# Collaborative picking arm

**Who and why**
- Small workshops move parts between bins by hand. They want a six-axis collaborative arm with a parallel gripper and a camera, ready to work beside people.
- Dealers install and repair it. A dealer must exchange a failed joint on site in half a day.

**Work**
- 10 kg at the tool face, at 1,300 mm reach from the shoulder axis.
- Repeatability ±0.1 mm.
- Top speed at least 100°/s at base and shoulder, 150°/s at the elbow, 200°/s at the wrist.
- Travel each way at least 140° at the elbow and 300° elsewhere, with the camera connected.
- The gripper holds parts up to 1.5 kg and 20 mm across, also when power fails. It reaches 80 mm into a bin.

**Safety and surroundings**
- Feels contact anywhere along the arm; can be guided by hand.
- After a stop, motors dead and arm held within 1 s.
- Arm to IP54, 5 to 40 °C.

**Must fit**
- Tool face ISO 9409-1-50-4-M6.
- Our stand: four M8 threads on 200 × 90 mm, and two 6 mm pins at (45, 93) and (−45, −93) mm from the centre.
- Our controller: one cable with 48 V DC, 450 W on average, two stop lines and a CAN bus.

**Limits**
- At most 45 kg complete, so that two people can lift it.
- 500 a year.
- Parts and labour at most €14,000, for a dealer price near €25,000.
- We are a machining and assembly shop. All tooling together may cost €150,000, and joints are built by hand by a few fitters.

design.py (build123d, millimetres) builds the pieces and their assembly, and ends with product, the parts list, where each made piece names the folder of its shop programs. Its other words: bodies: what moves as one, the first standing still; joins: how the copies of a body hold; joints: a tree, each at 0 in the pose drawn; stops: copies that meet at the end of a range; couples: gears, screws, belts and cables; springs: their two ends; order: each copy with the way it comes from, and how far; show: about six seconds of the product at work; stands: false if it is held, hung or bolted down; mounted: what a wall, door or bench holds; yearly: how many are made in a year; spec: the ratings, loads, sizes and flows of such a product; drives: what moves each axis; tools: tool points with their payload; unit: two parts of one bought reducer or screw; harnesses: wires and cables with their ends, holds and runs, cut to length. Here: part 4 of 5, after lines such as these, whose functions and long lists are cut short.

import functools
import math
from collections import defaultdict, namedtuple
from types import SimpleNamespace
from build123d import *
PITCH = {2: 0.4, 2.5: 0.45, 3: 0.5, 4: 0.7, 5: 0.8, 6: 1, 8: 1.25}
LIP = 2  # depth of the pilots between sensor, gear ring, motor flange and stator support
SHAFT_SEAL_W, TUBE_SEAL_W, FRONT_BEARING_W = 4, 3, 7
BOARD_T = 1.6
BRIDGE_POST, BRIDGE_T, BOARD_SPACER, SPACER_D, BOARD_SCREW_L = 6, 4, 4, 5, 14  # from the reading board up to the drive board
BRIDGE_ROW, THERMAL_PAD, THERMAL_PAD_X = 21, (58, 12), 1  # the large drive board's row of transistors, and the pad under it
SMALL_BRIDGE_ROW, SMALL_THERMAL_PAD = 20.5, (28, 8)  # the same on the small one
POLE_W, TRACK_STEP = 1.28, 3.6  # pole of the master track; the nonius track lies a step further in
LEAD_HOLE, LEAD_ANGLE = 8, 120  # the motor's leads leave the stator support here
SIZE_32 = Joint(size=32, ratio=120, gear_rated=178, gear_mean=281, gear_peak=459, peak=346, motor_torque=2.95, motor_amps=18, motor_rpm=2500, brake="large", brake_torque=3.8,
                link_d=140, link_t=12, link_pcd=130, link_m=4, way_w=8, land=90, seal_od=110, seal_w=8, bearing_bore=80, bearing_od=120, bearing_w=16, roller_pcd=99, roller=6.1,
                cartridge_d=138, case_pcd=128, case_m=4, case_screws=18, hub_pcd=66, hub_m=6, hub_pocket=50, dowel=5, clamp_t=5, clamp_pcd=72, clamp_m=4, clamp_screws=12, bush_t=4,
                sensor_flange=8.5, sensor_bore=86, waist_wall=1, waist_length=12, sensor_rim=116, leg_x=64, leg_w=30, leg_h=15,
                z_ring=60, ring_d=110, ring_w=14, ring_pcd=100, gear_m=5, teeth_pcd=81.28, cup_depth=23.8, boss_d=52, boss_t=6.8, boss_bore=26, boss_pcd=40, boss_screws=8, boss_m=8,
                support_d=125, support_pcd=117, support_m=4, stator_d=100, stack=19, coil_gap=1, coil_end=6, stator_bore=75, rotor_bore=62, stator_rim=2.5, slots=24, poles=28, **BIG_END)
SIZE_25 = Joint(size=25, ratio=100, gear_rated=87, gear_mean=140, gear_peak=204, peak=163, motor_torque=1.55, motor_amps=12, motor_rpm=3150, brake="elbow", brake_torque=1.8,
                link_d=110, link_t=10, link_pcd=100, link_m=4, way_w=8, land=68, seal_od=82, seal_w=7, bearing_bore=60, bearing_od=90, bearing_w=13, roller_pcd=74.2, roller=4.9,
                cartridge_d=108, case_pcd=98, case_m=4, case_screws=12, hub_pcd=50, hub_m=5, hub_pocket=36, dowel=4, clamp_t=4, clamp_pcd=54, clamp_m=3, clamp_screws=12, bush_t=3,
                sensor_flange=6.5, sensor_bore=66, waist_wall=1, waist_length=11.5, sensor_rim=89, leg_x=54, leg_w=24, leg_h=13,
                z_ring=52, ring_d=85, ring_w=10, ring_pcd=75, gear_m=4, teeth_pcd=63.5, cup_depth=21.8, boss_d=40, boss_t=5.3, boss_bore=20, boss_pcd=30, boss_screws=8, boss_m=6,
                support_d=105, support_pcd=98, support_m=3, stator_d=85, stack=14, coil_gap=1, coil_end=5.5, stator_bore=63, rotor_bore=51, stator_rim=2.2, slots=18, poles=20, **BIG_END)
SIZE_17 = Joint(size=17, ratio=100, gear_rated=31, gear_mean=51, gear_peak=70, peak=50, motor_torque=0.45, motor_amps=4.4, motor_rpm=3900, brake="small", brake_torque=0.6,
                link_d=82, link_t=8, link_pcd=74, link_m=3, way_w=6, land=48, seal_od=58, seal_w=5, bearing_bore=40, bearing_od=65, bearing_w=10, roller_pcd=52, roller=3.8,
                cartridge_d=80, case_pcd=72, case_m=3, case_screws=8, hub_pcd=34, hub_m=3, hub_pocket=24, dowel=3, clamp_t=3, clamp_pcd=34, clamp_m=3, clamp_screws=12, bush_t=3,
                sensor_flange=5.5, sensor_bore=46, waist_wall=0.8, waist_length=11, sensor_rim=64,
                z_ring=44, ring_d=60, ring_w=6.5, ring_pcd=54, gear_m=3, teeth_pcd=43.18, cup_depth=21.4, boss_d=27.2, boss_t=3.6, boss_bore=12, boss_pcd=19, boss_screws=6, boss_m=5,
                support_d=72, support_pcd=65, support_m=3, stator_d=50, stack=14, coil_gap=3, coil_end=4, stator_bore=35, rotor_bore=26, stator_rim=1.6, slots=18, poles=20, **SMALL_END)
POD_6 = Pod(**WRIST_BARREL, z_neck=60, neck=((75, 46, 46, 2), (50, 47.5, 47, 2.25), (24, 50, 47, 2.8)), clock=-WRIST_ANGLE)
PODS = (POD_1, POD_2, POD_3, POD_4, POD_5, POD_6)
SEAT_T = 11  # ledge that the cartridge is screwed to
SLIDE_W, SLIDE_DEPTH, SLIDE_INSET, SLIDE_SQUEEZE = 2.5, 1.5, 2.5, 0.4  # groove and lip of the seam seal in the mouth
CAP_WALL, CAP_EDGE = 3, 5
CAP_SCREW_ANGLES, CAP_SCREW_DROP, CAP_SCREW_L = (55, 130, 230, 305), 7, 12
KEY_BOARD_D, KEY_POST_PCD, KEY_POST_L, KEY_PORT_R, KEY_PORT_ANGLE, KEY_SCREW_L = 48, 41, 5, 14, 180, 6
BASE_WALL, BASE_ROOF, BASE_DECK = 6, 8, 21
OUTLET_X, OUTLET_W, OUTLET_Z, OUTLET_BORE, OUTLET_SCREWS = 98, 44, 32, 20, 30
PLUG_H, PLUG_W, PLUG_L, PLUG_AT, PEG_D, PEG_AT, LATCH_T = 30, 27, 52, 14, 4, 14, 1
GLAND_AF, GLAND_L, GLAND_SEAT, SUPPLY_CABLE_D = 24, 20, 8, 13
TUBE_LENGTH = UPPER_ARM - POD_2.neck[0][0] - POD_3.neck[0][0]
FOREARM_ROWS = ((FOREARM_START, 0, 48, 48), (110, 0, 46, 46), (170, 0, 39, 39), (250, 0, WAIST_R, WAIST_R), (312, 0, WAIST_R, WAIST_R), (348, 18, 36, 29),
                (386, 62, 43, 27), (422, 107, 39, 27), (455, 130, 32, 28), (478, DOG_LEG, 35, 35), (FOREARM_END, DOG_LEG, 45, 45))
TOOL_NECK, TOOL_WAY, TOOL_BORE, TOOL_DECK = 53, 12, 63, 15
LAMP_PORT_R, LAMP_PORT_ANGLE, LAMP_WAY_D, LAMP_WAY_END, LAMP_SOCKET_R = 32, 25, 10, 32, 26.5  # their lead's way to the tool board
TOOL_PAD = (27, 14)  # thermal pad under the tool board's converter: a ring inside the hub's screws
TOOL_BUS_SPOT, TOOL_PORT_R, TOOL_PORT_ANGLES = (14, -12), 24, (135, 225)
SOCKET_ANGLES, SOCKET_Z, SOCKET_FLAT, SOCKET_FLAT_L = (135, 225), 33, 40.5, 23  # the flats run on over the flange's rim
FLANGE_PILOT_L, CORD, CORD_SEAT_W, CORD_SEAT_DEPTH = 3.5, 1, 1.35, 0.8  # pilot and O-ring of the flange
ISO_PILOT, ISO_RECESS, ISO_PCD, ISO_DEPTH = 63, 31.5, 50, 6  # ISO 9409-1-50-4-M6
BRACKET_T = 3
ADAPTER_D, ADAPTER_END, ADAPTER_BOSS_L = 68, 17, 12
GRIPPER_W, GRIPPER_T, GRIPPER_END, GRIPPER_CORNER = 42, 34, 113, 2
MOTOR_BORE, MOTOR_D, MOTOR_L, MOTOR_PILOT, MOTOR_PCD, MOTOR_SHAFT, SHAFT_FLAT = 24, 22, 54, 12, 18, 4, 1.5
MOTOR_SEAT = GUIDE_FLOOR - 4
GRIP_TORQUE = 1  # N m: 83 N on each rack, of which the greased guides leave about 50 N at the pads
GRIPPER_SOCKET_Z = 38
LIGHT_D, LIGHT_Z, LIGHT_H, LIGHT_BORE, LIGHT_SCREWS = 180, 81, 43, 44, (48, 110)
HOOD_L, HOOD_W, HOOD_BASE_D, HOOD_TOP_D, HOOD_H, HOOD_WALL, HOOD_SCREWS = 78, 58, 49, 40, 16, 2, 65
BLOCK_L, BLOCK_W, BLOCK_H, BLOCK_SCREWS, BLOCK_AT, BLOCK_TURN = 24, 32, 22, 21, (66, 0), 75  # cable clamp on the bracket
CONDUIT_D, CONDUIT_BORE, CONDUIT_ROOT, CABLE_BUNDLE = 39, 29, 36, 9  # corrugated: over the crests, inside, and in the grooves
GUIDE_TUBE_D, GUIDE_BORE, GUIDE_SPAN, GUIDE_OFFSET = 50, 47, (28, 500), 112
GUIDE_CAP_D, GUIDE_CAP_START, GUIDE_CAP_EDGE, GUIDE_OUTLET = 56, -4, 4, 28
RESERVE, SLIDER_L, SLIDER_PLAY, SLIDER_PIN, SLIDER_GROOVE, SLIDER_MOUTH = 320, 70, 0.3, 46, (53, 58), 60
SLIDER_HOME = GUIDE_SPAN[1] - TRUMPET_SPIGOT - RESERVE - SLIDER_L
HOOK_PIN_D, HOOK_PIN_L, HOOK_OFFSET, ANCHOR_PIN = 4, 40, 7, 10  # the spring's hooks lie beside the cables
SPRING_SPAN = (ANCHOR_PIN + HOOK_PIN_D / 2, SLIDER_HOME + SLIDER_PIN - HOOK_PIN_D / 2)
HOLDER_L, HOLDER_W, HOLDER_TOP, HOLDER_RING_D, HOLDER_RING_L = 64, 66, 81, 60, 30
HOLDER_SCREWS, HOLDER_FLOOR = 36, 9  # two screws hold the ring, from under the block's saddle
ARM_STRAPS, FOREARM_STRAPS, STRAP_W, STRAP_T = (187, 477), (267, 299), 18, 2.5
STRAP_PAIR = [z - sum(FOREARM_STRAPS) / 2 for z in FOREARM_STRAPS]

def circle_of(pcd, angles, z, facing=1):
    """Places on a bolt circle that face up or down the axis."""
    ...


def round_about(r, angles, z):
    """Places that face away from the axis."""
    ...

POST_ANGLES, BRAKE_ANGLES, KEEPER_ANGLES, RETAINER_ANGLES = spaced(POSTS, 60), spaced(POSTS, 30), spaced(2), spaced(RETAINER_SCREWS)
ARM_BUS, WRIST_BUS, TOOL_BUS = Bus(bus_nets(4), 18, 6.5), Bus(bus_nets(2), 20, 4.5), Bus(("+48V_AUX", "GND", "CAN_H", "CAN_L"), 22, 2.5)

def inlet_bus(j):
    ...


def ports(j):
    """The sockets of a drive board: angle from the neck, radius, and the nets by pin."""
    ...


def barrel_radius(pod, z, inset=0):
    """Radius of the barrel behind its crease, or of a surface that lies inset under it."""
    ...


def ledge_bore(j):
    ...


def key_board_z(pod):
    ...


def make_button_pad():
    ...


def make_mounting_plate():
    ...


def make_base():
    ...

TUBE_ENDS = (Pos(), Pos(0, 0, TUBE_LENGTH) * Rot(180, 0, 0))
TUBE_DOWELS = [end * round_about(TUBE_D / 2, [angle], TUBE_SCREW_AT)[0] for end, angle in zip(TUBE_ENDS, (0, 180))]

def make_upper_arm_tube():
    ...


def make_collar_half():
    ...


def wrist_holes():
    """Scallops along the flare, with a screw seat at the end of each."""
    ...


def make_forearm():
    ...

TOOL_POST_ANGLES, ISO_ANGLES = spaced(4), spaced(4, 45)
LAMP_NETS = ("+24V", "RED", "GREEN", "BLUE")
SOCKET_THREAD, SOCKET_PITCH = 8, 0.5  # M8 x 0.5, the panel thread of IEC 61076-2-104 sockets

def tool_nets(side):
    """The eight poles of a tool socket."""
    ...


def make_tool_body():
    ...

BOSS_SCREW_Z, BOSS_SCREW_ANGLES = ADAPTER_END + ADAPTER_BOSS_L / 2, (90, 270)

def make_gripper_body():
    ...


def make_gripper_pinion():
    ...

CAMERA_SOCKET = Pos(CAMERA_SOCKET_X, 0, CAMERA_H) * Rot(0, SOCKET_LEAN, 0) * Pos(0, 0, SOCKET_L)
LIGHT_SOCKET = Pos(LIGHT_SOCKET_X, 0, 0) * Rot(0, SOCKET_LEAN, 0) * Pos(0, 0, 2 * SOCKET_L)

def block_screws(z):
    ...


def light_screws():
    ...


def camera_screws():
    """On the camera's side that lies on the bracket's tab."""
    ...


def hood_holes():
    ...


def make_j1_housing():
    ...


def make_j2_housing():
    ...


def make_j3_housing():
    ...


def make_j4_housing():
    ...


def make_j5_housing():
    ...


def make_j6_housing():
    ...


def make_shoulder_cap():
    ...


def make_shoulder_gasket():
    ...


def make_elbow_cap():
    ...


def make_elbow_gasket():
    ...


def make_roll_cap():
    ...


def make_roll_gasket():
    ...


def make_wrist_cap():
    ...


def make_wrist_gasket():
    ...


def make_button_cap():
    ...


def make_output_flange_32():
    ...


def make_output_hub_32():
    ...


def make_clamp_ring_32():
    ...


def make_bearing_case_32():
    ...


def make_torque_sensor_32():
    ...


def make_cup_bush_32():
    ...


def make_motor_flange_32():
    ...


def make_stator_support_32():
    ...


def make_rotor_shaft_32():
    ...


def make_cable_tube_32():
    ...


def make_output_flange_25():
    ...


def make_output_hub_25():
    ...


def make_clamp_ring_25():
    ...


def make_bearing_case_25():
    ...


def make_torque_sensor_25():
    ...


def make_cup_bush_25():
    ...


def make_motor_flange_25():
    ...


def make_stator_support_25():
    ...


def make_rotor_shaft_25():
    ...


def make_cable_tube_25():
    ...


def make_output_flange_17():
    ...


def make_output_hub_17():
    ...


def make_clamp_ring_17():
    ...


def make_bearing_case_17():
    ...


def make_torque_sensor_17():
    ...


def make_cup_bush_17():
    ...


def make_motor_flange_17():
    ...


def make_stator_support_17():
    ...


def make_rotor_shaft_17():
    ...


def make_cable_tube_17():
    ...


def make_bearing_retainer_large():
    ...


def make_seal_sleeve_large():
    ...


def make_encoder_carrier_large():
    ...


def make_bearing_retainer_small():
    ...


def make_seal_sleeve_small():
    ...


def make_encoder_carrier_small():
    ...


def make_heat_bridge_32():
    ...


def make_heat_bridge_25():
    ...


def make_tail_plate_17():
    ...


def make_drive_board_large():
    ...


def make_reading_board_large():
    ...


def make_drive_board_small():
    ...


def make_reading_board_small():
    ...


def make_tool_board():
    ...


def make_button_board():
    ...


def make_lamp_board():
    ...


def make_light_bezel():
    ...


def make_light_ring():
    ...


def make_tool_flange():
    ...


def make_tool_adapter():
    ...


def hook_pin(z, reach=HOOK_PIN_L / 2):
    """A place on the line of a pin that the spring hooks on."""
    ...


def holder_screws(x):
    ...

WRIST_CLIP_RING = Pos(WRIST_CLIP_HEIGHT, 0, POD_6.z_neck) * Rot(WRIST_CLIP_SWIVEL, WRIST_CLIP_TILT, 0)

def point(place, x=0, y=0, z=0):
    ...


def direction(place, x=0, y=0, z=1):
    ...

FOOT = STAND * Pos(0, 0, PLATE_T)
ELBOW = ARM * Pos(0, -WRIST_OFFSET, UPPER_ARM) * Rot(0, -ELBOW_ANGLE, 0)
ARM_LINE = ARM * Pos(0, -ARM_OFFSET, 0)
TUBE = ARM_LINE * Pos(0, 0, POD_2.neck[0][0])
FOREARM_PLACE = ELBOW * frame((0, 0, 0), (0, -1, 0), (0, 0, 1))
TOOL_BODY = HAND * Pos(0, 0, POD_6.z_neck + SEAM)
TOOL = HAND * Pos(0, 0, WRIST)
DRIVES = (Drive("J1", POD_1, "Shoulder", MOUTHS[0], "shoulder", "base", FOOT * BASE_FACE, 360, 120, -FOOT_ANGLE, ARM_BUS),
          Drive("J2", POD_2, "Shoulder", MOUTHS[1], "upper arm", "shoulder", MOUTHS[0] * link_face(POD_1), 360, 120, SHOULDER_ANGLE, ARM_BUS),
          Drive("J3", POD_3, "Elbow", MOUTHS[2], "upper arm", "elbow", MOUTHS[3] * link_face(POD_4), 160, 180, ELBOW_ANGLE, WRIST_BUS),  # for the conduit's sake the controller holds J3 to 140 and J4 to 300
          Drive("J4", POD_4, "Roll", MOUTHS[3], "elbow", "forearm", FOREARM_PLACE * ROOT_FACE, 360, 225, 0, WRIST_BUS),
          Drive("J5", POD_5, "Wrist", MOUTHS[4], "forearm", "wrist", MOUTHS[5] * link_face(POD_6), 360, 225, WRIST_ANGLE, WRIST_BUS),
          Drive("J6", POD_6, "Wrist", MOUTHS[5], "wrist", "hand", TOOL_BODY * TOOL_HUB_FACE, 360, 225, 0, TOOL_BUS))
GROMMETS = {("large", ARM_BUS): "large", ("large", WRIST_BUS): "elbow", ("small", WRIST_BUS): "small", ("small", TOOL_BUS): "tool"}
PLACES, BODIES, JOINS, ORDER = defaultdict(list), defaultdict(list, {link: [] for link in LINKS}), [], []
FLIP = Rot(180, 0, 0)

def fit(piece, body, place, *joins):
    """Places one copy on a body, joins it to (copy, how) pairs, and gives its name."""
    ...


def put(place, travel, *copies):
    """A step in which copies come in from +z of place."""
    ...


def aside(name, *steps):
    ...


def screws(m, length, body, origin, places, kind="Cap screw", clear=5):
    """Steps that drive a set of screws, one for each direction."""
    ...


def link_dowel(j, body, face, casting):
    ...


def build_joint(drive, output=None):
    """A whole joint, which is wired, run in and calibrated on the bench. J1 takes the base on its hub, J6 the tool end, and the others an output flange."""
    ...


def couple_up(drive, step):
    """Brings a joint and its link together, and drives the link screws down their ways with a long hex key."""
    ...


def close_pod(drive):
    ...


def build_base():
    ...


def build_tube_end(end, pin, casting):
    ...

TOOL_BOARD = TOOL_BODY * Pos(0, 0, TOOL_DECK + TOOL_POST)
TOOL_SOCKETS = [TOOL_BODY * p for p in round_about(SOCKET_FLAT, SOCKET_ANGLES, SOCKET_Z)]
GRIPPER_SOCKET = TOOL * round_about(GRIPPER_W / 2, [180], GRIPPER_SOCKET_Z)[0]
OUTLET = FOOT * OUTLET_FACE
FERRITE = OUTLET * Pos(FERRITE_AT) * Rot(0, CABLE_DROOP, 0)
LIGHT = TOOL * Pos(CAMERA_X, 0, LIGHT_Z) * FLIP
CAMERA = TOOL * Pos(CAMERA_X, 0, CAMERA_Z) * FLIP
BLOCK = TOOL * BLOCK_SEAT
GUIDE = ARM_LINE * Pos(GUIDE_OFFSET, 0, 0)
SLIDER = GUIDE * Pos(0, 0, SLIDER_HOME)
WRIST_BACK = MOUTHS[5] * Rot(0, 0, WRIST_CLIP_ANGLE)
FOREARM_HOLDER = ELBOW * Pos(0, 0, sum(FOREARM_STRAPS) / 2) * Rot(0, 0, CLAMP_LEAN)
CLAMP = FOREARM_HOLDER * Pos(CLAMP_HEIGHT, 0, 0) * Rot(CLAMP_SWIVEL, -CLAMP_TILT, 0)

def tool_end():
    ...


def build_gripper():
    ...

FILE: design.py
def build_camera():
    """Camera, light and cable clamp go onto the bracket on the bench."""
    light = aside("light", {"put": [fit("Ring light", "hand", LIGHT)]}, put(LIGHT, 10, fit("Camera hood", "hand", LIGHT)), *screws(3, 8, "hand", LIGHT, hood_holes()[0].places))
    return aside("camera", {"put": [fit("Camera bracket", "hand", TOOL)]},
                 put(BLOCK, 10, fit("Cable block", "hand", BLOCK)), *screws(4, 30, "hand", BLOCK, block_screws(BLOCK_H)),
                 put(TOOL, 10, *[fit("Nut M4", "hand", BLOCK * p * FLIP) for p in block_screws(-BRACKET_T)]),
                 put(TOOL * Rot(0, 90, 0), 60, fit("Camera", "hand", CAMERA)), *screws(3, 8, "hand", CAMERA, [p * Pos(0, 0, BRACKET_T) for p in camera_screws()]),
                 put(TOOL, 25, light), *screws(4, 10, "hand", LIGHT * Pos(0, 0, BRACKET_T), light_screws()))


def build_tool():
    ORDER.append(put(TOOL, 12, fit("Dowel 6x14", "hand", TOOL * circle_of(ISO_PCD, [180], 0.5 - ISO_DEPTH)[0], ("Tool flange-1", "press"))))
    ORDER.extend([put(TOOL, 30, build_camera()), put(TOOL, 20, fit("Tool adapter", "hand", TOOL)), *screws(6, 20, "hand", TOOL, circle_of(ISO_PCD, ISO_ANGLES, ADAPTER_END - 6.5))])
    ORDER.append(put(TOOL, 20, build_gripper()))
    ORDER.extend(screws(4, 12, "hand", TOOL, round_about(GRIPPER_T / 2 - 0.1, BOSS_SCREW_ANGLES, BOSS_SCREW_Z), "Sunk screw"))


def build_guide():
    """On the bench: cap, spring and slider are pinned together, the tube goes over them and the holders onto the tube, and the trumpet closes its mouth."""
    tube, slider = fit("Conduit guide", "upper arm", GUIDE * Pos(0, 0, GUIDE_SPAN[0])), fit("Conduit slider", "slider", SLIDER)
    end = fit("Guide end cap", "upper arm", GUIDE, (tube, "glue"))
    pin = lambda body, place, into: put(place, GUIDE_CAP_D, fit(f"Dowel {HOOK_PIN_D}x{HOOK_PIN_L}", body, place * FLIP, (into, "press")))
    holder = lambda k, place: aside(f"arm holder {k}", {"put": [fit("Arm holder clamp", "upper arm", place, (tube, "clamp"))]},
                                    put(place * Rot(0, -90, 0), 10, fit("Arm holder block", "upper arm", place)), *screws(4, 16, "upper arm", place, holder_screws(HOLDER_TOP - HOLDER_FLOOR)))
    return aside("conduit guide", {"put": [end]}, put(GUIDE, SLIDER_HOME, fit("Return spring", "upper arm", GUIDE * Pos(0, 0, SPRING_SPAN[0]))),
                 pin("upper arm", GUIDE * hook_pin(ANCHOR_PIN), end), put(GUIDE, SLIDER_L, slider), pin("slider", SLIDER * hook_pin(SLIDER_PIN), slider),
                 put(GUIDE, SLIDER_HOME + SLIDER_L, tube), *[put(GUIDE, GUIDE_SPAN[1] + HOLDER_L - z, holder(k, ARM_LINE * Pos(0, 0, z))) for k, z in enumerate(ARM_STRAPS, 1)],
                 put(GUIDE, 15, fit("Guide trumpet", "upper arm", GUIDE * Pos(0, 0, GUIDE_SPAN[1]), (tube, "press"))))


def strap(kind, body, place, limb, holder):
    return {"put": [fit(f"{kind} strap", body, place * Pos(0, 0, -STRAP_W / 2), (limb, "tie"), (holder, "tie"))], "in_place": "wound"}


def build_conduit():
    outward = Rot(0, 90, 0)
    ORDER.append(put(ARM_LINE * outward, 30, build_guide()))
    ORDER.extend(strap("Arm", "upper arm", ARM_LINE * Pos(0, 0, z), "Upper arm tube-1", f"Arm holder block-{k}") for k, z in enumerate(ARM_STRAPS, 1))
    ORDER.append(put(FOREARM_HOLDER * outward, 30, holder := fit("Forearm conduit holder", "forearm", FOREARM_HOLDER)))
    ORDER.extend(strap("Forearm", "forearm", FOREARM_HOLDER * Pos(0, 0, z), "Forearm-1", holder) for z in STRAP_PAIR)
    ORDER.append(put(WRIST_BACK * outward, 20, fit("Wrist cable clip", "wrist", WRIST_BACK, (COPIES["J6"].housing, "glue"))))
    plug = fit("Base plug", "base", OUTLET * Pos(0, 0, PLUG_AT))
    ORDER.extend([put(OUTLET, 15, plug), put(OUTLET, 10, fit("Cable gland", "base", OUTLET * Pos(0, 0, PLUG_AT + PLUG_L))),
                  put(OUTLET * Rot(-90, 0, 0), 30, fit("Plug latch", "base", OUTLET, ("Base socket-1", "clamp"), (plug, "clamp"))),
                  put(FERRITE * Rot(-90, 0, 0), 30, fit("Cable ferrite", "base", FERRITE))])


def build_robot():
    """From the base outward, out of six finished joints. To take one off again, the caps beside it come off, its bus leads are unplugged and its screws undone; no drive is opened."""
    # Metal faces that keep water out (hubs, flanges, spigots, foot, base socket) get a sealant that doesn't set, which is left undrawn
    j1, j2, j3, j4, j5, j6 = DRIVES
    build_base()
    couple_up(j2, put(j2.mouth, 30, build_joint(j2)))
    ORDER.append(put(TUBE, 40, fit("Upper arm tube", "upper arm", TUBE)))
    ORDER.append(put(TUBE, 40, build_joint(j3)))
    for end, pin, drive in zip(TUBE_ENDS, TUBE_DOWELS, (j2, j3)):
        build_tube_end(end, pin, COPIES[drive.name].housing)
    couple_up(j3, put(j3.mouth * FLIP, 30, build_joint(j4)))
    forearm = fit("Forearm", "forearm", FOREARM_PLACE)
    couple_up(j4, put(j4.mouth * FLIP, 30, aside("forearm", {"put": [forearm]}, link_dowel(SIZE_17, "forearm", j4.hub_face, forearm))))
    ORDER.append(put(ELBOW, 20, build_joint(j5)))
    ORDER.extend(screws(4, 12, "forearm", FOREARM_PLACE, [p * Pos(0, 0, -0.07) for p in wrist_holes()[1].places], "Sunk screw", 55))
    couple_up(j5, put(j5.mouth * FLIP, 30, build_joint(j6, tool_end)))
    for drive in DRIVES:
        close_pod(drive)
    build_tool()
    build_conduit()


COPIES = {drive.name: SimpleNamespace() for drive in DRIVES}
build_robot()


# ================================================================ wiring
# Rails from the separate controller, all 48 V, through the base connector and from drive board to drive board:
#   +48V, the motors: electronic fuse of 20 A, 45 A for 2 s, on 4 x AWG18. J2 at rated torque and top speed takes 18 A, with J3 30 A, and a lift lasts 1.5 s at most.
#     The brake resistor (from 52 V) lies on the arm's side of fuse and contactor, and each drive board has a 54 V suppressor. All else on this rail bears 90 V or more.
#     On the J3 board a slow 10 A fuse feeds J4 to J6, on 2 x AWG20.
#   +48V_AUX, the electronics and the tool: 3 A fuse, AWG22. It stays on in a stop. Each drive board steps it down to 5 V, 0.25 A for the three encoder heads,
#     and from that to 3.3 V, 0.08 A (0.14 W lost) for controllers and gauges. The tool board makes 24 V, 3 A, fused with 1.5 A for each socket, and its own 3.3 V.
#     Its J4 feeds the lamp board with 24 V, 0.03 A a colour.
#   STOP_A, the only supply of the gate drivers (12 V, 0.03 A a board): 0.5 A fuse, AWG26.
#   STOP_B, the only supply of the brakes (0.9 A in all): 1.5 A fuse, AWG26. The motors can't feed either stop line.
# On each drive board: J1 and J2 carry rails and CAN (bore and neck); J3 the motor and its thermistor, from a three-phase bridge
#   (rated and peak: 18 and 22 A on J1 and J2, 12 and 16 A on J3, two contacts a phase; 4.4 and 6 A on J4 to J6); J4 the brake, on two switches in series and a 58 V suppressor;
#   J5 the torque sensor's two channels; J6 both encoders; J7 the fused wrist bus on the elbow's board and the buttons on the last.
# The gripper's motor has its own driver and brake, on 24 V, two outputs and one input of the first tool socket. Camera and light are fed through the conduit.
# The stop button is on the pendant. The drives ramp down; after 0.5 s at most the controller's two safety relays open STOP_A, STOP_B and the motors' contactor,
#   so that the bridges go dead and all six brakes close whatever the boards do.
#   On each board a second controller reads the second torque channel, the output angle, the gate supply and the brake's return, and can cut gate supply and brake by itself.
# The controller cable's screen earths the arm through the connector's metal hood.
BUS_COLOURS = {"+48V": "red", "GND": "black", "+48V_AUX": "orange", "STOP_A": "white", "STOP_B": "violet", "CAN_H": "yellow", "CAN_L": "green"}
THIN_WIRES = {"+48V_AUX": (22, 2), "STOP_A": (26, 0.1), "STOP_B": (26, 0.9), "CAN_H": (28, 0.05), "CAN_L": (28, 0.05)}  # AWG and amps
CAN_PAIR = {"kind": "1x2x0.08 twisted pair PTFE torsion cable", "d": 1.4}  # two AWG28 cores in a lay of 15; without a jacket, so that a joint's turn only changes the lay
ARM_AMPS, WRIST_AMPS = 20, 10
SIGNAL_COLOURS = ("red", "black", "yellow", "green", "blue", "white", "grey", "violet")


def about(place, r, angle, z):
    return point(place * Rot(0, 0, angle), r, 0, z)


def port_end(drive, name):
    return {"board": COPIES[drive.name].board, "ref": ports(drive.pod.joint)[name].ref}


def lead_end(copy, place, r, angle, z, pitch):
    """Where the wires that a unit comes with leave it, away from the axis."""
    turned = place * Rot(0, 0, angle)
    return {"on": copy, "by": "lead", "at": point(turned, r, 0, z), "out": direction(turned, 1, 0, 0), "row": direction(turned, 0, 1, 0), "pitch": pitch}


def over_edge(drive, name, height, side=1):
    """Points up past both boards, on that side of a socket, and over into its plug, which ends that high."""
    j, port = drive.pod.joint, ports(drive.pod.joint)[name]
    edge, top, swing = j.driver_d / 2 + 3.2, j.z_driver + BOARD_T + height, side * math.degrees(8 / port.r)
    inside = lambda z: min(edge, barrel_radius(drive.pod, z, CAP_WALL + 2.5))
    return [about(drive.mouth, edge, port.angle + 2 * swing, j.z_reader), about(drive.mouth, edge, port.angle + 2 * swing, j.z_driver + BOARD_T),
            about(drive.mouth, inside(top + 1), port.angle + 1.7 * swing, top + 1), about(drive.mouth, (inside(top + 7) + port.r) / 2, port.angle + 0.9 * swing, top + 7)]


def post_tie(drive, k, bundle, rise):
    """A cable tie on a board post; the bundle crosses the post aslant."""
    j, place = drive.pod.joint, drive.mouth * Rot(0, 0, POST_ANGLES[k])
    return {"tie": COPIES[drive.name].posts[k], "at": point(place, j.post_pcd / 2 + 2.7 + bundle / 2, 0, j.z_brake + j.post / 2 - 2), "along": direction(place, 0, math.sqrt(1 - rise**2), rise)}


def harness(name, after, ends, way, wires, holds={}, covers={}):
    """One unbranched harness; the free lengths of its stretches are in CUT_LENGTHS, and covers go by the hold at which their stretch begins."""
    lengths, stations = iter(CUT_LENGTHS.get(name, ())), [k for k, item in enumerate(way) if isinstance(item, str)]
    runs = [{"via": [way[a], next(lengths, 0), *way[a + 1:b + 1]]} | ({"cover": covers[way[a]]} if way[a] in covers else {}) for a, b in zip(stations, stations[1:])]
    return {"name": name, "after": after, "ends": ends, "holds": holds, "runs": runs, "wires": wires}


def signals(nets, a, b):
    return [[net, f"{a}.{k}", f"{b}.{k}", f"AWG28 {colour} PTFE", 0.05] for k, (net, colour) in enumerate(zip(nets, SIGNAL_COLOURS), 1)]


def joint_leads(drive):
    j, here, named, port = drive.pod.joint, drive.mouth, COPIES[drive.name], ports(drive.pod.joint)
    large, cup, plug = j.end == "large", j.stator_d / 2 + 3, lambda name, **more: port_end(drive, name) | more
    phases, size = dict(U="red", V="white", W="blue"), {32: "AWG16", 25: "AWG18", 17: "AWG20"}[j.size]
    motor = [[net, f"coil.{k}", f"plug.{k}", *((f"{size} {phases[net]} PTFE", j.motor_amps / port["motor"].nets.count(net)) if net in phases else ("AWG28 black PTFE", 0.01))]
             for k, net in enumerate(port["motor"].nets, 1)]
    outside = j.support_d / 2 + 4.5
    return [
        harness(f"{drive.name} motor", named.grommet,
                {"coil": lead_end(named.windings, here, j.stator_d / 2 - j.stator_rim, LEAD_ANGLE, j.z_leads, 5 / len(motor)), "plug": plug("motor", fitted_in_place=True)},
                ["coil", about(here, cup + 7, LEAD_ANGLE + 3, j.z_leads + 7), *over_edge(drive, "motor", 23 if large else 17), "plug"], motor),
        harness(f"{drive.name} brake", named.grommet, {"coil": lead_end(named.brake, here, j.brake_d / 2, port["brake"].angle - 15, j.z_brake + 4, 1.5), "plug": plug("brake")},
                ["coil", *over_edge(drive, "brake", 9, -1), "plug"], [["STOP_B", "coil.1", "plug.1", "AWG26 red PTFE", 0.2], ["BRAKE", "coil.2", "plug.2", "AWG26 blue PTFE", 0.2]]),
        harness(f"{drive.name} torque", named.posts[0], {"gauge": lead_end(named.gauges, here, j.waist_d / 2 + 1.5, 0, j.z_waist, 0.9), "plug": plug("sensor", fitted_in_place=True, after=named.grommet)},
                ["gauge", about(here, ledge_bore(j) / 2 + 3, 0, j.z_shoulder + SEAT_T + 1), about(here, outside, 4, j.z_flange - LIP), about(here, outside, 25, j.z_support + LIP),
                 about(here, cup + 2, POST_ANGLES[0] - 12, j.z_brake - 2), "tie",
                 *over_edge(drive, "sensor", 8), "plug"], signals(port["sensor"].nets, "gauge", "plug"),
                {"tie": post_tie(drive, 0, 2, 0.8)}),
        harness(f"{drive.name} encoders", named.grommet, {"reader": {"board": named.reader, "ref": "J1"}, "plug": plug("reader")},
                ["reader", *over_edge(drive, "reader", 7)[1:], "plug"], signals(port["reader"].nets, "reader", "plug"))]


def through_bore(drive, beyond, socket="bore"):
    """End, holds, way and nets by pin of a bus section from its socket, through grommet and cable tube, to beyond the hub. This end gets its housing on the bench."""
    j, here, port = drive.pod.joint, drive.mouth, ports(drive.pod.joint)[socket]
    return (port_end(drive, socket) | {"fitted_in_place": True, "keyed": "bus sockets of one size are wired alike"},
            {f"{drive.name} grommet": {"by": COPIES[drive.name].grommet, "at": point(here, z=j.z_driver + BOARD_T / 2), "along": direction(here)}},
            [about(here, port.r / 2, port.angle, j.z_driver + 22 + port.r / 3), point(here, z=j.z_driver + 17), f"{drive.name} grommet", point(here, z=j.z_cup), point(here, z=-beyond)], port.nets)


def through_neck(drive, joined):
    """The same from the other socket, past a tie on a board post, to the middle of the neck. The finished plug passes the neck, and is plugged once that joint is on the arm."""
    j, here, post, later = drive.pod.joint, drive.mouth, POST_ANGLES[-1], {"after": f"@{joined.name} joint"}
    return (port_end(drive, "side") | later | {"keyed": "bus sockets of one size are wired alike"},
            {f"{drive.name} tie": post_tie(drive, -1, inlet_bus(j).bundle, -0.6) | later},
            [*over_edge(drive, "side", 17)[:0:-1], f"{drive.name} tie", about(here, j.stator_d / 2 + 8, post + 28, j.z_brake - 6), about(here, j.support_d / 2 + 7, 350, j.z_support + 8)], inlet_bus(j).nets)


def bus_amps(nets, net, amps):
    """What one wire carries when the motors take amps; the returns share the thin wires' current too."""
    if net in THIN_WIRES:
        return THIN_WIRES[net][1]
    return round((amps + (net == "GND") * sum(THIN_WIRES[thin][1] for thin in nets if thin in THIN_WIRES)) / nets.count(net), 1)


def bus(name, after, first, between, second, kind, amps, covers={}):
    """Fine-stranded wires that lie loose in the bore, so that each twists by itself, and one twisted pair for CAN."""
    wires, pair = [], []
    for net in dict.fromkeys(kind.nets):
        source = net if net in first[3] else "+48V_WRIST"
        pins, load = zip(*[[k for k, on in enumerate(end[3], 1) if on == wanted] for end, wanted in ((first, source), (second, net))]), bus_amps(kind.nets, net, amps)
        gauge = THIN_WIRES[net][0] if net in THIN_WIRES else kind.gauge
        if net.startswith("CAN"):
            pair += [[net, str(a), str(b), BUS_COLOURS[net], load] for a, b in pins]
        else:
            wires += [[net if source == net else f"{source}>{net}", f"a.{a}", f"b.{b}", f"AWG{gauge} {BUS_COLOURS[net]} PTFE flex", load] for a, b in pins]
    return harness(name, after, {"a": first[0], "b": second[0]}, ["a", *first[2], *between, *second[2][::-1], "b"], wires, first[1] | second[1], covers) | {
        "cables": [CAN_PAIR | {"from": "a", "to": "b", "cores": pair}]}


def bus_sections():
    j1, j2, j3, j4, j5, j6 = DRIVES
    last = lambda drive: COPIES[drive.name].grommet
    inlet = ({"on": "Base socket-1", "by": "lead", "at": point(OUTLET), "out": direction(OUTLET, z=-1), "row": direction(OUTLET, 0, 1, 0), "pitch": 1.2}, {},
             [point(OUTLET, z=-40), point(FOOT, 22, 0, OUTLET_Z - 16), point(FOOT, 0, 0, OUTLET_Z)], ARM_BUS.nets)
    forearm = [point(FOREARM_PLACE, x, 0, shift) for x, shift, _, _ in FOREARM_ROWS[2:]]
    tool = ({"board": "Tool board-1", "ref": "J1", "fitted_in_place": True}, {"tool grommet": {"by": "Grommet tool-2", "at": point(TOOL_BOARD, z=BOARD_T / 2), "along": direction(TOOL)}},
            [point(TOOL_BOARD, TOOL_BUS_SPOT[0] / 2, TOOL_BUS_SPOT[1] / 2, 18), point(TOOL_BOARD, z=11), "tool grommet"], TOOL_BUS.nets)
    return [bus("Bus base", "Base socket-1", inlet, [], through_bore(j1, BASE_DECK + 2), ARM_BUS, ARM_AMPS),
            bus("Bus shoulder", last(j2), through_neck(j1, j2), [], through_bore(j2, 16), ARM_BUS, ARM_AMPS),
            bus("Bus upper arm", "@J3 joint", through_neck(j2, j3), [point(TUBE), point(TUBE, z=TUBE_LENGTH)], through_neck(j3, j3), ARM_BUS, ARM_AMPS, {"J2 tie": "braid"}),
            bus("Bus elbow", last(j3), through_bore(j3, 16, "wrist"), [], through_neck(j4, j4), WRIST_BUS, WRIST_AMPS),
            bus("Bus forearm", last(j4), through_bore(j4, 20), forearm, through_neck(j5, j5), WRIST_BUS, 2 * SIZE_17.motor_amps),
            bus("Bus wrist", last(j5), through_bore(j5, 18), [], through_neck(j6, j6), WRIST_BUS, SIZE_17.motor_amps),
            bus("Bus tool", "Grommet tool-2", through_bore(j6, 10), [], tool, TOOL_BUS, 0)]


def hand_leads():
    j6, keys = DRIVES[-1], ports(SIZE_17)["keys"]
    leads = [harness("Buttons", COPIES["J6"].grommet, {"keys": {"board": "Button board-1", "ref": "J1"}, "plug": port_end(j6, "keys")},
                     ["keys", about(j6.mouth, 10, 70, key_board_z(POD_6) - 5), about(j6.mouth, 15, 60, SIZE_17.z_driver + 12), about(j6.mouth, 23, 25, SIZE_17.z_driver + 22), "plug"],
                     signals(keys.nets, "keys", "plug")),
             harness("Lamps", "Tool board-1", {"lamps": {"board": "Lamp board-1", "ref": "J1", "after": "Lamp board-1"}, "plug": {"board": "Tool board-1", "ref": "J4"}},
                     ["lamps", *[about(TOOL_BODY, r, LAMP_PORT_ANGLE, LAMP_WAY_END + z) for r, z in ((LAMP_PORT_R + 2, -9), (LAMP_PORT_R, -2), (LAMP_SOCKET_R + 2, 3))], "plug"],
                     signals(LAMP_NETS, "lamps", "plug"))]
    for k, (side, place) in enumerate(zip("AB", TOOL_SOCKETS), 1):
        ends = {"socket": {"on": f"M8 socket-{k}", "by": "lead", "at": point(place, z=-6), "out": direction(place, z=-1), "row": direction(place, 0, 1, 0), "pitch": 0.6},
                "plug": {"board": "Tool board-1", "ref": f"J{k + 1}", "fitted_in_place": True, "keyed": "each lead reaches only its own header"}}
        wires = [[net, f"socket.{n}", f"plug.{n}", f"AWG26 {colour} PTFE", 1.5 if net in (f"+24V_{side}", "GND") else 0.2]
                 for n, (net, colour) in enumerate(zip(tool_nets(side), ("white", "brown", "green", "yellow", "grey", "pink", "blue", "red")), 1)]
        leads.append(harness(f"Tool socket {side}", "M8 socket-2", ends, ["socket", about(TOOL_BODY, TOOL_PORT_R + 3, SOCKET_ANGLES[k - 1], SOCKET_Z + 6), about(TOOL_BODY, 13, SOCKET_ANGLES[k - 1], SOCKET_Z + 4), "plug"], wires))
    return leads


def gripper_leads():
    """The socket comes with its leads in a plug that passes the tapped hole; once the socket is screwed home, the plug goes straight down the bore onto the motor."""
    cores = (("+24V_A", 5, "grey", 0.8), ("GND", 8, "red", 0.8), ("OUT_A1", 2, "brown", 0.01), ("OUT_A2", 3, "green", 0.01), ("IN_A1", 1, "white", 0.01))
    inside = {"motor": {"on": "Gripper motor-1", "by": "JST SH 5", "at": point(TOOL, 6, 0, MOTOR_SEAT - MOTOR_L), "out": direction(TOOL, z=-1), "row": direction(TOOL, 0, 1, 0)},
              "socket": {"on": "M8 socket-3", "by": "lead", "at": point(GRIPPER_SOCKET, z=-6), "out": direction(GRIPPER_SOCKET, z=-1), "row": direction(TOOL, 0, 1, 0), "pitch": 0.6}}
    plugs = {"arm": {"on": "M8 socket-1", "by": "M8 8", "at": point(TOOL_SOCKETS[0], z=9), "out": direction(TOOL_SOCKETS[0]), "exit": direction(TOOL), "keyed": "both tool sockets are alike"},
             "gripper": {"on": "M8 socket-3", "by": "M8 8", "at": point(GRIPPER_SOCKET, z=9), "out": direction(GRIPPER_SOCKET), "exit": direction(TOOL, 0, 1, 0)}}
    return [harness("Gripper motor", "M8 socket-3", inside, ["motor", point(TOOL, 0, 0, GRIPPER_SOCKET_Z - 4), "socket"],
                    [[net, f"motor.{k}", f"socket.{pin}", f"AWG28 {colour} PTFE", amps] for k, (net, pin, colour, amps) in enumerate(cores, 1)]),
            harness("Gripper cable", "@gripper", plugs, ["arm", "gripper"], []) |
            {"cables": [{"kind": "5x0.14 black cable", "d": 4, "from": "arm", "to": "gripper", "cores": [[net, str(pin), str(pin), colour, amps] for net, pin, colour, amps in cores]}]}]


CAMERA_LEAD = ((132, -10, -58), (108, -35, -55), (78, -48, -28), (57, -30, -11))  # low enough to pass under the J5 pod
LIGHT_LEAD = ((205, -10, -10), (170, -45, -15), (105, -60, 0), (55, -35, -10))
ARCH = ((-116, 102, 826), (1, 52, 762), (36, 0, 678), (10, 0, 590), (0, 0, 500), (0, 0, 320))
J6_LOOP = ((95, 85, -5), (135, 160, 0), (160, 240, -35), (155, 275, -110), (110, 225, -170), (65, 140, -180))
J5_LOOP = ((25, 60, -55), (-10, 70, 10), (-70, 80, 15), (-120, 75, -40), (-170, 60, -95), (-220, 50, -140))
FEED_LOOP = ((0, 0, 60), (0, 0, -10), (-45, -10, -150), (-85, -75, -250), (-50, -145, -170))

def dress_pack():
    """Camera and light cables: a loop for J6 and one for J5 behind the wrist, the conduit over J4 and J3, and under the guide a loop that feeds its reserve.
    Their field plugs are wired on after threading. They go on from the last loop to the cabinet"""
    clip, lengths = WRIST_BACK * WRIST_CLIP_RING, iter(CUT_LENGTHS["Dress pack"])
    run = lambda start, place, spots, end, **cover: {"via": [start, next(lengths), *[point(place, *spot) for spot in spots], end], **cover}
    return {"name": "Dress pack",
            "ends": {"camera": {"on": "Camera-1", "by": "M12 8", "at": point(CAMERA * CAMERA_SOCKET), "out": direction(CAMERA * CAMERA_SOCKET), "fitted_in_place": True},
                     "light": {"on": "Ring light-1", "by": "M12 4", "at": point(LIGHT * LIGHT_SOCKET), "out": direction(LIGHT * LIGHT_SOCKET), "fitted_in_place": True},
                     "cabinet": {"by": "open", "body": "upper arm", "at": point(GUIDE, -10, -150, -60), "out": direction(GUIDE, -0.35, 0, -0.94)}},
            "holds": {"tool": {"by": "Cable block-1", "at": point(BLOCK, z=BLOCK_H / 2), "along": direction(BLOCK, 1, 0, 0)},
                      "wrist": {"by": "Wrist cable clip-1", "at": point(clip), "along": direction(clip)},
                      "clamp": {"by": "Forearm conduit holder-1", "at": point(CLAMP), "along": direction(CLAMP)},
                      "slider": {"by": "Conduit slider-1", "at": point(SLIDER, z=SLIDER_MOUTH + 5), "along": direction(SLIDER)}},
            "runs": [run("camera", TOOL, CAMERA_LEAD, "tool"), run("light", TOOL, LIGHT_LEAD, "tool"),
                     run("tool", TOOL, J6_LOOP, "wrist", cover="grey braid"), run("wrist", TOOL, J5_LOOP, "clamp", cover="grey braid"),
                     run("clamp", GUIDE, ARCH, "slider", cover=f"conduit {CONDUIT_BORE}"), run("slider", GUIDE, FEED_LOOP, "cabinet", cover="grey braid")],
            "cables": [{"kind": "Cat5e torsion cable", "d": 4.2, "from": "camera", "to": "cabinet", "amps": 0.1},
                       {"kind": "4x0.14 torsion cable", "d": 3.9, "from": "light", "to": "cabinet",
                        "cores": [["LIGHT+", "1", "1", "brown", 0.5], ["DIM", "2", "2", "white", 0.01], ["LIGHT-", "3", "3", "blue", 0.5], ["STROBE", "4", "4", "black", 0.01]]}]}


def controller_cable():  # only the first stretch of its 6 m
    ends = {"plug": {"on": "Base socket-1", "drawn": "Base plug-1", "by": "heavy-duty", "at": point(OUTLET, z=PLUG_AT + PLUG_L - GLAND_SEAT), "out": direction(OUTLET), "fitted_in_place": True},
            "controller": {"by": "open", "at": point(OUTLET, 36, 0, 230), "out": direction(OUTLET, -0.3, 0, -0.95)}}
    cores = [[net, str(k), str(k), BUS_COLOURS[net], bus_amps(ARM_BUS.nets, net, ARM_AMPS)] for k, net in enumerate(ARM_BUS.nets, 1)]
    holds = {"ferrite": {"by": "Cable ferrite-1", "at": point(FERRITE), "along": direction(FERRITE), "after": "Cable ferrite-1"}}
    return harness("Controller cable", "Cable gland-1", ends, ["plug", "ferrite", "controller"], [], holds) | {
        "cables": [{"kind": "14x1.0 screened cable, twisted pairs", "d": SUPPLY_CABLE_D, "from": "plug", "to": "controller", "cores": cores}]}


CUT_LENGTHS = {"Bus base": (328, 56), "Bus shoulder": (88, 300, 56), "Bus upper arm": (88, 656, 88), "Bus elbow": (55, 240, 80), "Bus forearm": (47, 705, 80), "Bus wrist": (47, 246, 80),
               "Bus tool": (47, 166, 36), "Buttons": (85,), "Lamps": (36,), "Tool socket A": (45,), "Tool socket B": (45,),
               "Gripper motor": (30,), "Gripper cable": (85,), "Dress pack": (150, 195, 640, 500, 960, 710), "Controller cable": (104, 74)}
for drive in DRIVES:
    motor, torque = {32: (130, 150), 25: (123, 126), 17: (110, 100)}[drive.pod.joint.size]
    CUT_LENGTHS |= {f"{drive.name} motor": (motor,), f"{drive.name} brake": (83,), f"{drive.name} torque": (torque, 70), f"{drive.name} encoders": (65,)}
HARNESSES = [*bus_sections(), *(lead for drive in DRIVES for lead in joint_leads(drive)), *hand_leads(), *gripper_leads(), dress_pack(), controller_cable()]


# ================================================================ list of pieces
MADE = {
    "Mounting plate": ("aluminium 6061-T6", "aluminium"),
    "Base": ("aluminium A356", "#a9adb1 paint"),
    "J1 housing": ("aluminium A356", "white paint"),
    "J2 housing": ("aluminium A356", "white paint"),
    "J3 housing": ("aluminium A356", "white paint"),
    "J4 housing": ("aluminium A356", "white paint"),
    "J5 housing": ("aluminium A356", "white paint"),
    "J6 housing": ("aluminium A356", "white paint"),
    "Shoulder cap": ("PC-ABS", "white plastic"),
    "Shoulder gasket": ("foam", "grey rubber"),
    "Elbow cap": ("PC-ABS", "white plastic"),
    "Elbow gasket": ("foam", "grey rubber"),
    "Roll cap": ("PC-ABS", "white plastic"),
    "Roll gasket": ("foam", "grey rubber"),
    "Wrist cap": ("PC-ABS", "white plastic"),
    "Wrist gasket": ("foam", "grey rubber"),
    "Button cap": ("PC-ABS", "white plastic"),
    "Button pad": ("silicone", "light grey rubber"),
    "Upper arm tube": ("aluminium 6063-T6", "aluminium"),
    "Collar half": ("PC-ABS", "white plastic"),
    "Forearm": ("aluminium A356", "white paint"),
    "Output flange 32": ("aluminium 7075-T6", "aluminium"),
    "Output hub 32": ("steel C45", "blackened steel"),
    "Clamp ring 32": ("steel C45", "blackened steel"),
    "Bearing case 32": ("aluminium 6061-T6", "aluminium"),
    "Torque sensor 32": ("aluminium 7075-T6", "aluminium"),
    "Cup bush 32": ("steel C45", "blackened steel"),
    "Motor flange 32": ("aluminium 6061-T6", "aluminium"),
    "Stator support 32": ("aluminium 6061-T6", "aluminium"),
    "Rotor shaft 32": ("steel C45", "blackened steel"),
    "Cable tube 32": ("stainless steel 304", "chrome"),
    "Output flange 25": ("aluminium 7075-T6", "aluminium"),
    "Output hub 25": ("steel C45", "blackened steel"),
    "Clamp ring 25": ("steel C45", "blackened steel"),
    "Bearing case 25": ("aluminium 6061-T6", "aluminium"),
    "Torque sensor 25": ("aluminium 7075-T6", "aluminium"),
    "Cup bush 25": ("steel C45", "blackened steel"),
    "Motor flange 25": ("aluminium 6061-T6", "aluminium"),
    "Stator support 25": ("aluminium 6061-T6", "aluminium"),
    "Rotor shaft 25": ("steel C45", "blackened steel"),
    "Cable tube 25": ("stainless steel 304", "chrome"),
    "Output flange 17": ("aluminium 7075-T6", "aluminium"),
    "Output hub 17": ("steel C45", "blackened steel"),
    "Clamp ring 17": ("steel C45", "blackened steel"),
    "Bearing case 17": ("aluminium 6061-T6", "aluminium"),
    "Torque sensor 17": ("aluminium 7075-T6", "aluminium"),
    "Cup bush 17": ("steel C45", "blackened steel"),
    "Motor flange 17": ("aluminium 6061-T6", "aluminium"),
    "Stator support 17": ("aluminium 6061-T6", "aluminium"),
    "Rotor shaft 17": ("steel C45", "blackened steel"),
    "Cable tube 17": ("stainless steel 304", "chrome"),
    "Bearing retainer large": ("mild steel S235", "blackened steel"),
    "Seal sleeve large": ("bearing steel 100Cr6", "bright steel"),
    "Encoder carrier large": ("stainless steel 303", "stainless steel"),
    "Bearing retainer small": ("mild steel S235", "blackened steel"),
    "Seal sleeve small": ("bearing steel 100Cr6", "bright steel"),
    "Encoder carrier small": ("stainless steel 303", "stainless steel"),
    "Heat bridge 32": ("aluminium 1050-H14", "aluminium"),
    "Heat bridge 25": ("aluminium 1050-H14", "aluminium"),
    "Tail plate 17": ("aluminium 1050-H14", "aluminium"),
    "Drive board large": ("FR4", "green"),
    "Reading board large": ("FR4", "green"),
    "Drive board small": ("FR4", "green"),
    "Reading board small": ("FR4", "green"),
    "Tool board": ("FR4", "green"),
    "Button board": ("FR4", "green"),
    "Tool body": ("aluminium 6061-T6", "aluminium"),
    "Lamp board": ("FR4", "white"),
    "Light bezel": ("aluminium 6061-T6", "aluminium"),
    "Light ring": ("acrylic", "#8fb4f0 plastic"),
    "Tool flange": ("aluminium 6061-T6", "aluminium"),
    "Tool adapter": ("aluminium 6061-T6", "dark grey anodised aluminium"),
    "Gripper body": ("aluminium 7075-T6", "grey anodised aluminium"),
    "Gripper pinion": ("brass C360", "brass"),
    "Gripper jaw": ("steel C45", "blackened steel"),
    "Gripper cover": ("wear steel 450 HB", "blackened steel"),
    "Finger": ("aluminium 7075-T6", "dark grey anodised aluminium"),
    "Finger pad": ("rubber NBR", "black rubber"),
    "Camera bracket": ("aluminium 5052-H32", "dark grey paint"),
    "Camera hood": ("PC-ABS", "dark grey plastic"),
    "Conduit guide": ("aluminium 6063-T6", "black paint"),
    "Guide end cap": ("aluminium 6061-T6", "grey paint"),
    "Conduit slider": ("acetal (POM)", "black plastic"),
    "Return spring": ("spring steel", "zinc steel"),
}


def bought(name, material, finish, grams, **more):
    return {"bought": name, "material": material, "finish": finish, "grams": grams, **more}


def threads(places, m, depth, male=False, fine=0):
    return [{"male": male, "d": m, "pitch": fine or PITCH[m], "from": point(p), "to": point(p, z=-depth)} for p in places]


def list_pieces():
    pieces = {name: {"folder": name.lower().replace(" ", "_"), "material": material, "finish": finish} for name, (material, finish) in MADE.items()}
    filler = "two-part thermal gap filler, 3 W/m K, 50 Shore 00"
    for j, gear_g, roller_g, motor_g in ((SIZE_32, (445, 178, 267), (402, 298), (323, 287, 214)), (SIZE_25, (210, 84, 126), (173, 127), (177, 175, 127)),
                                         (SIZE_17, (75, 30, 45), (93, 67), (69, 43, 49))):
        gear = (f"strain wave reducer, high-torque cup component set {j.size} with hollow wave generator and cup bore {j.boss_bore}, {j.ratio} to 1, "
                f"{j.gear_rated} N m at 2000 rpm, {j.gear_mean} mean, {j.gear_peak} peak")
        motor = f"{j.motor_torque} N m, 48 V, {j.motor_amps} A, {j.motor_rpm} rpm"
        for part, material, grams in zip(("Circular spline", "Flexspline", "Wave generator"), ("cast iron", "alloy steel", "bearing steel"), gear_g):
            pieces[f"{part} {j.size}"] = bought(gear, material, "bright steel", grams)
        for part, grams in zip(("outer", "inner"), roller_g):
            pieces[f"Roller bearing {part} ring {j.size}"] = bought(f"crossed roller bearing {j.bearing_bore} x {j.bearing_od} x {j.bearing_w}, rings ground to width", "bearing steel", "bright steel", grams)
        for (part, material, finish), grams in zip((("stator", "laminated silicon steel", "steel"), ("windings", "copper, potted", "copper"),
                                                    ("rotor", "steel ring with neodymium magnets", "nickel")), motor_g):
            pieces[f"Motor {part} {j.stator_d}"] = bought(f"frameless torque motor {j.stator_d} x {j.stack}, bore {j.rotor_bore}, {motor}, with thermistor", material, finish, grams)
        pieces[f"Friction shim {j.size}"] = bought(f"diamond-coated friction shim for a size {j.size} flexspline", "steel", "nickel", round(j.boss_d**2 / 2000, 1))
        pieces[f"Output seal {j.size}"] = bought(f"shaft seal {j.land} x {j.seal_od} x {j.seal_w}", "rubber NBR", "black rubber", round(j.land * j.seal_w / 25))
        pieces[f"Gauge bridge {j.size}"] = bought(f"two strain gauge full bridges 1 kOhm with amplifiers on foil tape, for {j.waist_d} mm, 3.3 V", "polyimide foil", "#c8801e plastic", 2, flexible=True)
        pieces[f"Gap filler {j.size}"] = bought(filler, "silicone", "light grey rubber", round(j.sensor_rim**2 / 2000))
        if j.end == "large":
            pieces[f"Leg filler {j.size}"] = bought(filler, "silicone", "light grey rubber", round(j.leg_w * j.leg_h / 330, 1))
        for part, grams in zip(("body", "armature", "disc"), (300, 45, 25) if j.end == "large" else (70, 15, 6)):
            pieces[f"Brake {part} {j.brake}"] = bought(f"thin spring-applied brake {j.brake_torque} N m, 48 V {j.brake_watts} W, {j.brake_d} x {j.brake_t}", "steel", "zinc steel", grams)
    for j, front_g, rear, tail_g, ring_g in ((SIZE_32, 29, 6805, (4.2, 1.7), (36, 32)), (SIZE_17, 22, 6803, (2.3, 0.8), (11, 10))):
        front = f"thin section ball bearing {j.journal} x {j.front_bearing_od} x {FRONT_BEARING_W}, clearance C3"  # both of its rings are pressed
        for part, share, grams in zip(("outer", "inner"), (0.6, 0.4), tail_g):
            pieces[f"Front bearing {part} ring {j.end}"] = bought(front, "bearing steel", "bright steel", round(front_g * share))
            pieces[f"Rear bearing {part} ring {j.end}"] = {"bought": f"BEARING {rear}"}
            pieces[f"Tail bearing {part} ring {j.end}"] = bought("thin section ball bearing {} x {} x {}".format(*j.tail_bearing), "bearing steel", "bright steel", grams)
        for part, bore, grams in zip(("Motor", "Output"), (j.shaft_end, j.track_bore), ring_g):
            pieces[f"{part} encoder ring {j.end}"] = bought(f"axial magnetic nonius encoder ring {j.track_d} x {bore}, {j.pole_pairs} and {j.pole_pairs - 1} pole pairs, {POLE_W} mm poles",
                                                            "steel with magnet track", "blackened steel", grams)
        pieces[f"Tube seal {j.end}"] = bought(f"shaft seal {j.tube_d} x {j.tube_seal_od} x {TUBE_SEAL_W}", "rubber NBR", "black rubber", round(j.tube_d / 14, 1))
        pieces[f"Shaft seal {j.end}"] = bought(f"shaft seal {j.sleeve_d:g} x {j.shaft_seal_od} x {SHAFT_SEAL_W}", "rubber NBR", "black rubber", 2)
        pieces[f"Wave washer {j.end}"] = bought(f"wave washer for a {j.rear_bearing[1]} mm bearing", "spring steel", "blackened steel", round(j.rear_bearing[1] / 48, 1), flexible=True)
        pieces[f"Edge bush {j.end}"] = bought(f"flanged cable bush {j.tube_d - 2 * j.tube_wall:g} x {j.tube_d - 2 * j.tube_wall - 1.5}", "PA6", "black plastic", 1)
    for drive in DRIVES:
        j = drive.pod.joint
        pieces[f"Grommet {GROMMETS[j.end, drive.bus]}"] = bought(f"slit rubber grommet {j.board_hole} x {drive.bus.bundle}", "rubber EPDM", "black rubber", 1)
    for pod in PODS:
        pieces[f"Seam seal {2 * pod.mouth}"] = bought(f"axial lip seal {2 * (pod.mouth - SLIDE_INSET):g} x {SLIDE_W}", "rubber NBR", "black rubber", round(pod.mouth / 22))
    for name in PLACES:
        kind, _, size = name.rpartition(" ")
        if standard := {"Cap screw": "ISO4762", "Sunk screw": "ISO10642", "Dowel": "ISO2338", "Nut": "ISO4032"}.get(kind):
            pieces[name] = {"bought": f"{standard} {size}"}
        elif kind == "Standoff":
            length = int(size[3:])
            pieces[name] = bought(f"hexagon standoff {size}, male and female", "stainless steel", "stainless steel", round(0.17 * length, 1),
                                  threads=threads([Pos()], 3, 6, True) + threads([Pos(0, 0, length)], 3, min(6, length - 0.5)))
    gear_motor = f"brushless planetary gear motor 22 mm with built-in driver and spring-applied holding brake, 24 V 0.8 A, 90 rpm, {GRIP_TORQUE} N m"
    gap_pad = "soft thermal gap pad {} x {} x {}, 6 W/m K, insulating, adhesive on one side"
    return pieces | {
        "Cover screw": bought(f"countersunk thread-forming screw for plastics 2.5 x {CAP_SCREW_L}", "steel", "blackened steel", 0.4,
                              threads=[{"male": True, "d": 2.5, "pitch": -1.1, "from": [0, 0, -1.6], "to": [0, 0, -CAP_SCREW_L]}]),
        "Thermal pad": bought(gap_pad.format(*THERMAL_PAD, 4.5), "silicone", "light grey rubber", 9),
        "Thermal pad small": bought(gap_pad.format(*SMALL_THERMAL_PAD, 4.5), "silicone", "light grey rubber", 3),
        "Thermal pad tool": bought("die-cut ring of " + gap_pad.format(*TOOL_PAD, 7), "silicone", "light grey rubber", 8.5),
        "Board spacer": bought(f"spacer {SPACER_D} x 3.2 x {BOARD_SPACER}", "aluminium", "aluminium", 0.1),
        "Lead bush": bought(f"flanged cable bush {LEAD_HOLE} x {LEAD_HOLE - 1}", "PA6", "black plastic", 0.1),
        "Board screw": bought(f"pan head thread-forming screw for plastics 2.2 x {KEY_SCREW_L}", "steel", "zinc steel", 0.3,
                              threads=[{"male": True, "d": 2.2, "pitch": -1, "from": [0, 0, 0], "to": [0, 0, -KEY_SCREW_L]}]),
        "Socket cap": bought("sealing plug for an M8 socket", "rubber NBR", "black rubber", 0.3),
        "Flange O-ring": bought(f"O-ring {TOOL_BORE} x {CORD}", "rubber NBR", "black rubber", 0.2),
        "M8 socket": bought("M8 panel socket with leads, 8 poles, 30 V 1.5 A, M8 x 0.5", "brass", "nickel", 7, threads=threads([Pos()], SOCKET_THREAD, 6, True, SOCKET_PITCH)),
        "Base socket": bought("rectangular bulkhead connector, 14 poles and earth, 160 V 10 A a pole", "zinc", "grey paint", 45),
        "Base plug": bought("rectangular hood plug, 14 poles and earth, 160 V 10 A a pole", "zinc", "grey paint", 75, threads=threads([Pos(0, 0, PLUG_L)], 20, GLAND_SEAT, fine=1.5)),
        "Plug latch": bought("locking clip of the bulkhead connector", "stainless spring steel 301", "stainless steel", 7, flexible=True),
        "Cable ferrite": bought("snap-on ferrite core for 13 mm cable", "ferrite", "grey plastic", 65),
        "Cable gland": bought("EMC cable gland M20 x 1.5", "brass", "nickel", 35, threads=threads([Pos()], 20, 6, True, 1.5)),
        "Gripper motor": bought(gear_motor, "steel", "steel", 115, threads=threads(circle_of(MOTOR_PCD, (0, 180), 0), 2, 5)),
        "Gripper motor shaft": bought(gear_motor, "steel", "bright steel", 3),
        "Camera": bought("smart camera with lens, Ethernet powered, 4 W", "aluminium", "black paint", 170, threads=threads(camera_screws(), 3, 6)),
        "Ring light": bought(f"LED ring light {LIGHT_D} mm, 24 V 12 W", "aluminium", "black paint", 600,
                             threads=threads(light_screws(), 4, 10) + threads(circle_of(HOOD_SCREWS, (0, 180), 0), 3, 8)),
        "Arm holder block": bought("cobot strap block for conduit clamps", "PA6", "#6e6e78 plastic", 90),
        "Arm holder clamp": bought(f"hinged conduit clamp {GUIDE_TUBE_D} with brass inserts", "PA6", "black plastic", 45, threads=threads(holder_screws(HOLDER_TOP), 4, 9)),
        "Forearm conduit holder": bought(f"cobot conduit end clamp {CONDUIT_D} on a swivel saddle", "PA6", "black plastic", 70),
        "Arm strap": bought("rubber-lined hook-and-loop strap 18 x 400", "rubber", "black rubber", 14),
        "Forearm strap": bought("rubber-lined hook-and-loop strap 18 x 300", "rubber", "black rubber", 10),
        "Cable block": bought(f"split cable block clamp for {CABLE_BUNDLE} mm, M4", "PA6", "black plastic", 14),
        "Wrist cable clip": bought(f"stand-off cable clip for {CABLE_BUNDLE} mm on an adhesive pad", "PA6", "black plastic", 10),
        "Guide trumpet": bought(f"trumpet slide bush for {CONDUIT_D} mm conduit", "PA6", "black plastic", 9)}


def copies(piece, shape):
    return [place * shape for place in PLACES[piece]]


if __name__ == "__main__":
    assembly = Compound(children=[
        *copies("Mounting plate", make_mounting_plate()),  # Mounting plate
        *copies("Base", make_base()),  # Base
        *copies("J1 housing", make_j1_housing()),  # J1 housing
        *copies("J2 housing", make_j2_housing()),  # J2 housing
        *copies("J3 housing", make_j3_housing()),  # J3 housing
        *copies("J4 housing", make_j4_housing()),  # J4 housing
        *copies("J5 housing", make_j5_housing()),  # J5 housing
        *copies("J6 housing", make_j6_housing()),  # J6 housing
        *copies("Shoulder cap", make_shoulder_cap()),  # Shoulder cap
        *copies("Shoulder gasket", make_shoulder_gasket()),  # Shoulder gasket
        *copies("Elbow cap", make_elbow_cap()),  # Elbow cap
        *copies("Elbow gasket", make_elbow_gasket()),  # Elbow gasket
        *copies("Roll cap", make_roll_cap()),  # Roll cap
        *copies("Roll gasket", make_roll_gasket()),  # Roll gasket
        *copies("Wrist cap", make_wrist_cap()),  # Wrist cap
        *copies("Wrist gasket", make_wrist_gasket()),  # Wrist gasket
        *copies("Button cap", make_button_cap()),  # Button cap
        *copies("Button pad", make_button_pad()),  # Button pad
        *copies("Upper arm tube", make_upper_arm_tube()),  # Upper arm tube
        *copies("Collar half", make_collar_half()),  # Collar half
        *copies("Forearm", make_forearm()),  # Forearm
        *copies("Output flange 32", make_output_flange_32()),  # Output flange 32
        *copies("Output hub 32", make_output_hub_32()),  # Output hub 32
        *copies("Clamp ring 32", make_clamp_ring_32()),  # Clamp ring 32
        *copies("Bearing case 32", make_bearing_case_32()),  # Bearing case 32
        *copies("Torque sensor 32", make_torque_sensor_32()),  # Torque sensor 32
        *copies("Cup bush 32", make_cup_bush_32()),  # Cup bush 32
        *copies("Motor flange 32", make_motor_flange_32()),  # Motor flange 32
        *copies("Stator support 32", make_stator_support_32()),  # Stator support 32
        *copies("Rotor shaft 32", make_rotor_shaft_32()),  # Rotor shaft 32
        *copies("Cable tube 32", make_cable_tube_32()),  # Cable tube 32
        *copies("Output flange 25", make_output_flange_25()),  # Output flange 25
        *copies("Output hub 25", make_output_hub_25()),  # Output hub 25
        *copies("Clamp ring 25", make_clamp_ring_25()),  # Clamp ring 25
        *copies("Bearing case 25", make_bearing_case_25()),  # Bearing case 25
        *copies("Torque sensor 25", make_torque_sensor_25()),  # Torque sensor 25
        *copies("Cup bush 25", make_cup_bush_25()),  # Cup bush 25
        *copies("Motor flange 25", make_motor_flange_25()),  # Motor flange 25
        *copies("Stator support 25", make_stator_support_25()),  # Stator support 25
        *copies("Rotor shaft 25", make_rotor_shaft_25()),  # Rotor shaft 25
        *copies("Cable tube 25", make_cable_tube_25()),  # Cable tube 25
        *copies("Output flange 17", make_output_flange_17()),  # Output flange 17
        *copies("Output hub 17", make_output_hub_17()),  # Output hub 17
        *copies("Clamp ring 17", make_clamp_ring_17()),  # Clamp ring 17
        *copies("Bearing case 17", make_bearing_case_17()),  # Bearing case 17
        *copies("Torque sensor 17", make_torque_sensor_17()),  # Torque sensor 17
        *copies("Cup bush 17", make_cup_bush_17()),  # Cup bush 17
        *copies("Motor flange 17", make_motor_flange_17()),  # Motor flange 17
        *copies("Stator support 17", make_stator_support_17()),  # Stator support 17
        *copies("Rotor shaft 17", make_rotor_shaft_17()),  # Rotor shaft 17
        *copies("Cable tube 17", make_cable_tube_17()),  # Cable tube 17
        *copies("Bearing retainer large", make_bearing_retainer_large()),  # Bearing retainer large
        *copies("Seal sleeve large", make_seal_sleeve_large()),  # Seal sleeve large
        *copies("Encoder carrier large", make_encoder_carrier_large()),  # Encoder carrier large
        *copies("Bearing retainer small", make_bearing_retainer_small()),  # Bearing retainer small
        *copies("Seal sleeve small", make_seal_sleeve_small()),  # Seal sleeve small
        *copies("Encoder carrier small", make_encoder_carrier_small()),  # Encoder carrier small
        *copies("Heat bridge 32", make_heat_bridge_32()),  # Heat bridge 32
        *copies("Heat bridge 25", make_heat_bridge_25()),  # Heat bridge 25
        *copies("Tail plate 17", make_tail_plate_17()),  # Tail plate 17
        *copies("Drive board large", make_drive_board_large()),  # Drive board large
        *copies("Reading board large", make_reading_board_large()),  # Reading board large
        *copies("Drive board small", make_drive_board_small()),  # Drive board small
        *copies("Reading board small", make_reading_board_small()),  # Reading board small
        *copies("Tool board", make_tool_board()),  # Tool board
        *copies("Button board", make_button_board()),  # Button board
        *copies("Tool body", make_tool_body()),  # Tool body
        *copies("Lamp board", make_lamp_board()),  # Lamp board
        *copies("Light bezel", make_light_bezel()),  # Light bezel
        *copies("Light ring", make_light_ring()),  # Light ring
        *copies("Tool flange", make_tool_flange()),  # Tool flange
        *copies("Tool adapter", make_tool_adapter()),  # Tool adapter
        *copies("Gripper body", make_gripper_body()),  # Gripper body
        *copies("Gripper pinion", make_gripper_pinion()),  # Gripper pinion
